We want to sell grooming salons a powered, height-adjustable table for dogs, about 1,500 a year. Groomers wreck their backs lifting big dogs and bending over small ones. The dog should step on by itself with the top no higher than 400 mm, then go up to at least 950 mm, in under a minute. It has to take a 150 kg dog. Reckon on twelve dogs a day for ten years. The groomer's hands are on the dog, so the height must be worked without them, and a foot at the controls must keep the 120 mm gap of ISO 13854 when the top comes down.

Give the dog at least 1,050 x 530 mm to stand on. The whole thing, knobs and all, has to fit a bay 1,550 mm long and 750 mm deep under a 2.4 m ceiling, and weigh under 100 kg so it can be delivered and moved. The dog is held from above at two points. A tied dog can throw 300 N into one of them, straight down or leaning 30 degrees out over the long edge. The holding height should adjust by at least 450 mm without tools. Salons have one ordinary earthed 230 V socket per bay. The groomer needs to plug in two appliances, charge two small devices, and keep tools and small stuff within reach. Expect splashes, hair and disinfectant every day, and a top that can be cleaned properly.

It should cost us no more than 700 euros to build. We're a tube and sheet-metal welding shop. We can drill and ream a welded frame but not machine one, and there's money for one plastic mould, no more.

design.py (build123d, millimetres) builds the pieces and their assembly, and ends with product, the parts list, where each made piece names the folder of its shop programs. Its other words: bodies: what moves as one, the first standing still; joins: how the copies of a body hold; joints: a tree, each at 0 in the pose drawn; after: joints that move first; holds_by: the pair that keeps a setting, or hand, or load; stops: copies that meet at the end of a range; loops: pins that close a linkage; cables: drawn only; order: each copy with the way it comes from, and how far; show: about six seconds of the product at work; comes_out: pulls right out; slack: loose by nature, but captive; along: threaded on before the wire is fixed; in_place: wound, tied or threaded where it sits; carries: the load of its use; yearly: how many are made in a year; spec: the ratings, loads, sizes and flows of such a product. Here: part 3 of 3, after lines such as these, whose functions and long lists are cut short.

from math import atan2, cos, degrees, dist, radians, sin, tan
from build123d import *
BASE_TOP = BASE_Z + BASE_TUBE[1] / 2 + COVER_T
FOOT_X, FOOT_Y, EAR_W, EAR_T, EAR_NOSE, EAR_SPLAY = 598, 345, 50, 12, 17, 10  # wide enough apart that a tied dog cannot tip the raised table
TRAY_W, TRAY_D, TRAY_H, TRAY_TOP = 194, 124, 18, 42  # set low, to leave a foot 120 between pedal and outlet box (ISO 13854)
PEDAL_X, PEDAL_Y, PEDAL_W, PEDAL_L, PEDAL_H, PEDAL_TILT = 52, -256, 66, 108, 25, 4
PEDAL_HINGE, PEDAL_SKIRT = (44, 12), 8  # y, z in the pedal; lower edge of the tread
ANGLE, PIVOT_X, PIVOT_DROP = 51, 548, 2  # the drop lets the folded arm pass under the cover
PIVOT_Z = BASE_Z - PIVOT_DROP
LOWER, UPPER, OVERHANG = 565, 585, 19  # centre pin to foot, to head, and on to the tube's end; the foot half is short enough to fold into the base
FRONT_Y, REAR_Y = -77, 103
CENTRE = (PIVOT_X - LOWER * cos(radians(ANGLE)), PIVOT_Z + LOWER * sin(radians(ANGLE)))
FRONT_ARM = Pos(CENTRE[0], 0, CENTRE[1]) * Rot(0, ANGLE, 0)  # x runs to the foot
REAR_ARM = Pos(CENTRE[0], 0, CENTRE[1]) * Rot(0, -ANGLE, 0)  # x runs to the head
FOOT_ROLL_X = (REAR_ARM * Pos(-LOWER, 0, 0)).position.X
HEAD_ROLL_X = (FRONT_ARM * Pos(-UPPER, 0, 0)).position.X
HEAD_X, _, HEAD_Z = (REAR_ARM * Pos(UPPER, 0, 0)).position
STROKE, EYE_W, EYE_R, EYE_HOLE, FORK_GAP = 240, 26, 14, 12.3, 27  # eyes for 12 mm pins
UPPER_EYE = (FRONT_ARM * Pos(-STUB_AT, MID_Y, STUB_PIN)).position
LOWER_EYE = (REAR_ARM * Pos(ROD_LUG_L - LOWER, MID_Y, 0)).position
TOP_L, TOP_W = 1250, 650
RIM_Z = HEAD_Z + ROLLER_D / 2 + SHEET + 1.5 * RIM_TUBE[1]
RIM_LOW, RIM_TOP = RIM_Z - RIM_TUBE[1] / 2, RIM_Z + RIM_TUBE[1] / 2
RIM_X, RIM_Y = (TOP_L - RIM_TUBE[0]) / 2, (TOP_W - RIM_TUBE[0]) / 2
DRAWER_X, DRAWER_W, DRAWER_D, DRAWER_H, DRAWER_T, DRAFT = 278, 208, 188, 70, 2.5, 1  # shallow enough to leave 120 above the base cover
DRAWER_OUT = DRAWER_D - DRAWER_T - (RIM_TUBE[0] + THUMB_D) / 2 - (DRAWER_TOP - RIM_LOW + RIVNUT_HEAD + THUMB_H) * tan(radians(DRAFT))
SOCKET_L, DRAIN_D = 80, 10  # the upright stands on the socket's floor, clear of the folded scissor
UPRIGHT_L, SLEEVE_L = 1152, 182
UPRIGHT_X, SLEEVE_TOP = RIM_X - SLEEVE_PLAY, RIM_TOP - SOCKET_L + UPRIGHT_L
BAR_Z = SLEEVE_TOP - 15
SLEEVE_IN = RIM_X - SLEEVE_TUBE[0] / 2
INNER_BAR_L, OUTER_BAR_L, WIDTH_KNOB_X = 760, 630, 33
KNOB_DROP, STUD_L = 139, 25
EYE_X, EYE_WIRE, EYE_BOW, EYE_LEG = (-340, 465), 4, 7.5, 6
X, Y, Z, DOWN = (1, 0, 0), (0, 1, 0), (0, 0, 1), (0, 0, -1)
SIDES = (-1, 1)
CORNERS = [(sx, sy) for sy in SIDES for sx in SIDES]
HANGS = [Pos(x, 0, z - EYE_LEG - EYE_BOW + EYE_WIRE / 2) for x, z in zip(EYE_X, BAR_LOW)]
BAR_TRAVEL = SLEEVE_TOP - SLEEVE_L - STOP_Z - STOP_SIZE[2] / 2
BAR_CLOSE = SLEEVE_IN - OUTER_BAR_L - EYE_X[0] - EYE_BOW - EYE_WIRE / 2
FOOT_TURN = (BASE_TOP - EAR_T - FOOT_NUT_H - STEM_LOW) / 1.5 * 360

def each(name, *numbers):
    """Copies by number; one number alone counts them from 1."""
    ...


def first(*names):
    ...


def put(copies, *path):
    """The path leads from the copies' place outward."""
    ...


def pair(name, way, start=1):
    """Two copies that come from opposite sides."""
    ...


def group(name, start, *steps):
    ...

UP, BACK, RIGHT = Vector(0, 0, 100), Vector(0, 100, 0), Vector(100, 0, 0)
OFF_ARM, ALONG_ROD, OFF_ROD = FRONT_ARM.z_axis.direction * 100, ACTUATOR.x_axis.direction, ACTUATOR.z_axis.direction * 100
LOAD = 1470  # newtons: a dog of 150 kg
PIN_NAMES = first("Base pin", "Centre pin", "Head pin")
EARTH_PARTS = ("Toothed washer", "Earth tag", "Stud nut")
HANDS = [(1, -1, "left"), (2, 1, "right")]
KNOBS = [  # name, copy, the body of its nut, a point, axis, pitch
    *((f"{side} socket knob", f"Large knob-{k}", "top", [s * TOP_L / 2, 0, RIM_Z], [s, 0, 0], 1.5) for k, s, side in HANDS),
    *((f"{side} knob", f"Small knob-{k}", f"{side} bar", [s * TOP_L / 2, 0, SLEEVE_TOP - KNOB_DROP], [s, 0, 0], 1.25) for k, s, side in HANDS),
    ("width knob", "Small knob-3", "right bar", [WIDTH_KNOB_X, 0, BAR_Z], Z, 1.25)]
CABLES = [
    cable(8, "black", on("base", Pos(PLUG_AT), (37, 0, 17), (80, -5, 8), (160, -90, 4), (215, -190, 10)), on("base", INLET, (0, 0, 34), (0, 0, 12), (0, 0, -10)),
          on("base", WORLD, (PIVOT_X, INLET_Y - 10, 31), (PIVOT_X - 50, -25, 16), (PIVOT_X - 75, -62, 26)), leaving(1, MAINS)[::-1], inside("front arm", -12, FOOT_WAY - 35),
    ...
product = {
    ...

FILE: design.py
    "joints": [
        {"name": "lift", "type": "slide", "on": "motor", "moves": "rod", "at": list(LOWER_EYE), "axis": list(ALONG_ROD), "range": [-STROKE, 0],
         "holds_by": first("Actuator barrel", "Actuator rod")},
        {"name": "base pivot", "type": "hinge", "on": "base", "moves": "front arm", "at": [PIVOT_X, FRONT_Y, PIVOT_Z], "axis": Y},
        {"name": "centre pivot", "type": "hinge", "on": "front arm", "moves": "rear arm", "at": [CENTRE[0], REAR_Y, CENTRE[1]], "axis": Y},
        {"name": "head pivot", "type": "hinge", "on": "rear arm", "moves": "top", "at": [HEAD_X, 0, HEAD_Z], "axis": Y},
        {"name": "motor eye", "type": "hinge", "on": "front arm", "moves": "motor", "at": list(UPPER_EYE), "axis": Y},
        *({"name": name, "type": "hinge", "on": "base", "moves": name, "at": [s * PEDAL_X, PEDAL_Y + PEDAL_HINGE[0], TRAY_TOP + PEDAL_HINGE[1]], "axis": X,
           "range": [0, PEDAL_TILT]} for s, name in zip(SIDES, ("down pedal", "up pedal"))),
        {"name": "drawer", "type": "slide", "on": "top", "moves": "drawer", "at": [DRAWER_X, -TOP_W / 2, RIM_LOW], "axis": [0, -1, 0], "range": [0, DRAWER_OUT]},
        *({"name": f"{side} upright", "type": "slide", "on": "top", "moves": f"{side} upright", "at": [s * UPRIGHT_X, 0, RIM_Z], "axis": Z, "range": [0, SOCKET_L], "comes_out": True,
           "after": {f"{side} socket knob": 360, "right knob": 360}, "holds_by": [f"Large knob-{k}", f"Upright-{k}"]} for k, s, side in HANDS),
        {"name": "bar height", "type": "slide", "on": "left upright", "moves": "left bar", "at": [-RIM_X, 0, SLEEVE_TOP - KNOB_DROP], "axis": Z, "range": [-BAR_TRAVEL, SLEEVE_L + 10],
         "comes_out": True, "holds_by": first("Small knob", "Upright"),
         "after": {"left knob": 360, "right knob": 360, "left loop": 45, "right loop": 45}},  # with the bar low, the limp loops just lie on the mat
        *({"name": f"{side} loop", "type": "hinge", "on": f"{side} bar", "moves": f"{side} loop", "at": list(HANGS[k - 1].position - (0, 0, EYE_WIRE / 2)), "axis": X, "slack": True}
          for k, _, side in HANDS),  # they swing every way and swivel
        {"name": "bar width", "type": "slide", "on": "left bar", "moves": "right bar", "at": [WIDTH_KNOB_X, 0, BAR_Z], "axis": X, "range": [-BAR_CLOSE, INNER_BAR_L + OUTER_BAR_L - 2 * SLEEVE_IN],
         "comes_out": True, "after": {"left knob": 360, "right knob": 360, "width knob": 360, "bar height": SLEEVE_L + 10}, "holds_by": ["Small knob-3", "Inner bar-1"]},
        *({"name": name, "type": "screw", "on": body, "moves": name, "at": at, "axis": axis, "pitch": pitch, "range": [0, 8 * 360], "comes_out": True}
          for name, _, body, at, axis, pitch in KNOBS),
        *({"name": f"foot {k}", "type": "screw", "on": "base", "moves": f"foot {k}", "at": [sx * FOOT_X, sy * FOOT_Y, BASE_TOP], "axis": Z, "pitch": 1.5, "range": [0, FOOT_TURN]}
          for k, (sx, sy) in enumerate(CORNERS, 1)),  # the lock nut under the ear is slackened first and tightened after
    ],

    "loops": [
        {"between": ["rod", "rear arm"], "at": list(LOWER_EYE), "axis": Y},
        {"between": ["base", "rear arm"], "type": "slot", "at": [FOOT_ROLL_X, 0, PIVOT_Z], "axis": Y, "along": X},
        {"between": ["top", "front arm"], "type": "slot", "at": [HEAD_ROLL_X, 0, HEAD_Z], "axis": Y, "along": X},
    ],
    "stops": [  # the actuator's limit switches stop it just short of its ends
        {"joint": "lift", "at": 0, "between": first("Actuator rod", "Actuator barrel")},
        {"joint": "lift", "at": -STROKE, "between": first("Actuator rod", "Actuator motor")},
        {"joint": "drawer", "at": 0, "between": first("Drawer", "Runner")},
        {"joint": "drawer", "at": DRAWER_OUT, "between": first("Drawer", "Drawer stop")},
        {"joint": "bar height", "at": -BAR_TRAVEL, "between": first("Corner sleeve", "Sleeve stop")},
        {"joint": "bar width", "at": -BAR_CLOSE, "between": first("Outer bar", "Eye")},
        *({"joint": f"{side} upright", "at": 0, "between": [f"Upright-{k}", f"Socket floor-{k}"]} for k, _, side in HANDS),
        *({"joint": f"foot {k}", "at": at, "between": [f"{a}-{k}", f"{b}-{k}"]} for k in (1, 2, 3, 4) for at, a, b in ((0, "Foot cap nut", "Ear"), (FOOT_TURN, "Foot stem", "Foot nut"))),
    ],
    "cables": CABLES,
    "order": [  # each weldment is reamed and coated before anything is pressed or clipped into it; only clinch parts go in before
        group("base", "Cross rail-1", put("Front rail-1", -BACK), put("Rear rail-1", BACK), put(each("Lower track", 2), -UP), put("Front sleeve-1", -BACK),
              put("Rear sleeve-1", 3 * BACK), put("End bar-1", -RIGHT), put("Inlet bar-1", RIGHT), put("Base cover-1", UP), put(each("Ear", 4), UP), put(each("Gusset", 4), -UP), put("Pedal tray-1", -BACK)),
        group("chassis", "Box chassis-1", put(each("Clinch nut", 2), -0.1 * OFF_ARM, -BACK), put(each("Stud", 1, 4, 5), -OFF_ARM)),
        group("lid", "Box lid-1", put("Stud-3", OFF_ARM), *(put(f"{name}-3", -OFF_ARM) for name in EARTH_PARTS)),
        group("front arm", "Front arm-1", put(first("Foot boss", "Centre boss", "Head tube"), 3 * BACK), put("Bracket doubler-1", BACK), put("Bracket stub-1", OFF_ARM), put("Bracket cheek-1", BACK),
              put("Bracket cap-1", OFF_ARM), put("Bracket cheek-2", BACK), put("@chassis", OFF_ARM),
              put(each("Bush", 1, 3), -BACK), put([*each("Bush", 2, 4), "Cable clip-1", "Grommet-3"], BACK), put("Grommet-1", -OFF_ARM), put("Grommet-2", OFF_ARM),
              put("Upper axle-1", 3 * BACK), *pair("Roller", BACK, 3)),
        group("rear arm", "Rear arm-1", put(["Foot tube-1", "Centre boss-2", "Head boss-1"], -3.5 * BACK), put(each("Rod lug", 2), REAR_ARM.x_axis.direction * 100),
              put([*each("Bush", 5, 7), "Grommet-4"], -BACK), put([*each("Bush", 6, 8), "Cable clip-2", "Grommet-5"], BACK)),
        group("outlet box", "Outlet box-1", put(each("Clinch nut", 3, 4), BACK), put("Outlet back-1", BACK), put("Stud-2", BACK)),
        group("top", "Front rim-1", put(each("End rim", 2), BACK), put(each("Socket", 2), UP), put(each("End rim", 3, 4), BACK), put("Rear rim-1", BACK),
              *pair("Socket nut", RIGHT), put(each("Socket floor", 2), -UP), put(each("Joist", 2), UP), put([*each("Tie", 4), *each("Gusset", 5, 6, 7, 8)], UP),
              put(each("Track bearer", 2), -UP), put(each("Upper track", 2), -UP),
              *pair("Head lug", BACK / 2), put("@outlet box", -UP), put(each("Runner", 2), -UP)),
        group("tool rail", "Tool rail-1", put(each("Hook", 6), 4 * RIGHT)),
        *(group(f"crossbar {k}", f"Corner sleeve-{k}", put(bar, -s * RIGHT), put([f"Brace-{k}", f"Eye-{k}"], -BACK), put(f"Bar nut-{k}", s * RIGHT), *more)
          for k, s, bar, more in ((1, -1, "Inner bar-1", []), (2, 1, "Outer bar-1", [put("Bar nut-3", UP)]))),
        {"group": "crossbar", "steps": [{"put": ["@crossbar 1"]}, put("@crossbar 2", 2 * RIGHT)]},
        {"put": ["@base"]},
        put(each("Foot nut", 4), -UP), put([*each("Foot stem", 4), *each("Foot pad", 4)], -UP), put(each("Foot cap nut", 4), UP),
        put("Roller-1", 0.3 * BACK, -UP), put("Roller-2", -0.3 * BACK, -UP), put("Axle spacer-1", -UP),
        put("@rear arm", 3 * UP), put("Lower axle-1", 4 * BACK), put("Axle clip-1", -UP), put("Rail plug-1", BACK),
        put("@front arm", FRONT_ARM.x_axis.direction * -150, -6 * BACK), put(PIN_NAMES[:2], -5 * BACK),
        put("@top", -1.2 * RIGHT, 3 * UP), put("Head pin-1", 4 * BACK),
        put(["Pin washer-3", *each("Pin keeper", 2)], BACK), put([*each("Pin nut", 2, 4, 6), *each("Keeper screw", 2)], BACK),
        put(each("Pin washer", 1, 2, 4), -BACK), put(each("Pin nut", 1, 3, 5), -BACK),
        put(first("Actuator motor", "Actuator barrel", "Actuator rod"), 2 * OFF_ROD, 6 * BACK), put(each("Eye pin", 2), -2 * BACK),
        put(each("Clip", 2), -0.3 * RIGHT), put("Stub plug-1", -BACK),
        put("Gland-1", RIGHT), *(put(copies, 0.2 * BACK, -UP) for copies in (each("Toothed washer", 4, 5), each("Earth tag", 4, 5), each("Earth screw", 2))),
        *(put(copy, -UP) for copy in ("Toothed washer-6", "Earth tag-6", "Earth screw-3")),
        put("Control unit-1", 0.15 * OFF_ARM, -BACK), put(each("Stud nut", 4, 5), OFF_ARM), *(put(f"{name}-1", OFF_ARM) for name in EARTH_PARTS),
        put("@lid", OFF_ARM), put(each("Lid screw", 2), OFF_ARM), put("Mains plug-1", BACK), put(each("Cable clip", 3, 4), 0.2 * BACK, -UP), put(each("Joist clip", 2), -UP),
        put([*each("Pedal base", 2), *each("Pedal tread", 2)], UP), put(each("Pedal screw", 4), -UP),
        put("Breaker-1", 0.4 * RIGHT, -UP), put(each("Gland", 2, 3), 0.3 * BACK, -UP), put(each("Gland nut", 2), -BACK),
        *(put(f"{name}-2", -BACK) for name in EARTH_PARTS), put("Outlet-1", -BACK), put(each("Outlet screw", 2), -BACK),
        put("Outlet fascia-1", -BACK),
        put(each("Rivet nut", 3), -UP), put(each("Rail post", 2), -UP), put("@tool rail", -UP), put(each("Rail screw", 2), -UP), put("Drawer-1", -3 * BACK),
        put("Drawer stop-1", -0.2 * UP, 0.8 * BACK, UP),
        group("panel", "Panel-1", put("Mat-1", UP)), put("@panel", UP),
        group("left upright", "Upright-1", put("Sleeve stop-1", RIGHT)), put("@left upright", 1.5 * UP), put("Upright-2", 1.5 * UP),
        *pair("Large knob", RIGHT), put(each("Upright plug", 2), UP),
        put("@crossbar", 2.5 * UP), *pair("Small knob", RIGHT), put("Small knob-3", UP),
        *(group(f"leash {k}", f"Loop-{k}", put(f"Slider-{k}", 4 * UP), put(f"Snap hook-{k}", UP), {"put": [f"Loop tab-{k}"], "in_place": "threaded"}) for k in (1, 2)),
        *(put(f"@leash {k}", 0.03 * UP, BACK) for k in (1, 2)), put(each("Snap gate", 2), -BACK),  # each gate springs shut behind the eye
    ],
    "show": [
        {"move": {"down pedal": PEDAL_TILT}, "seconds": 0.3},
        {"move": {"lift": -STROKE}, "seconds": 2.2},
        {"move": {"down pedal": 0, "up pedal": PEDAL_TILT}, "seconds": 0.3},
        {"move": {"lift": 0}, "seconds": 2.2},
        {"move": {"up pedal": 0, "drawer": DRAWER_OUT}, "seconds": 0.7},
        {"move": {"drawer": 0}, "seconds": 0.5},
    ],
    "carries": [{"on": ["Mat-1"], "newtons": LOAD}],
    "spec": {
        "grams": 88000,
        "volts": 230, "watts": 3000,  # lift and outlets together
        "loads": [{"on": "Eye-2", "newtons": 300, "way": DOWN}, {"on": "Eye-2", "newtons": 300, "way": [0, -sin(radians(30)), -cos(radians(30))]},  # a dog pulls on its loop, and from the table's edge
                  {"on": "Outer bar-1", "newtons": 80, "way": Y}],  # a hand pushes the bar; raised and empty, the table tips at about 140 N
        "work": [{"drive": "lift", "by": "motor", "out": "base pivot", "travel": 43, "newtons": LOAD * (LOWER + UPPER), "rated": 10000}],  # with the table's own weight and friction, 9 kN at the bottom
    },
}
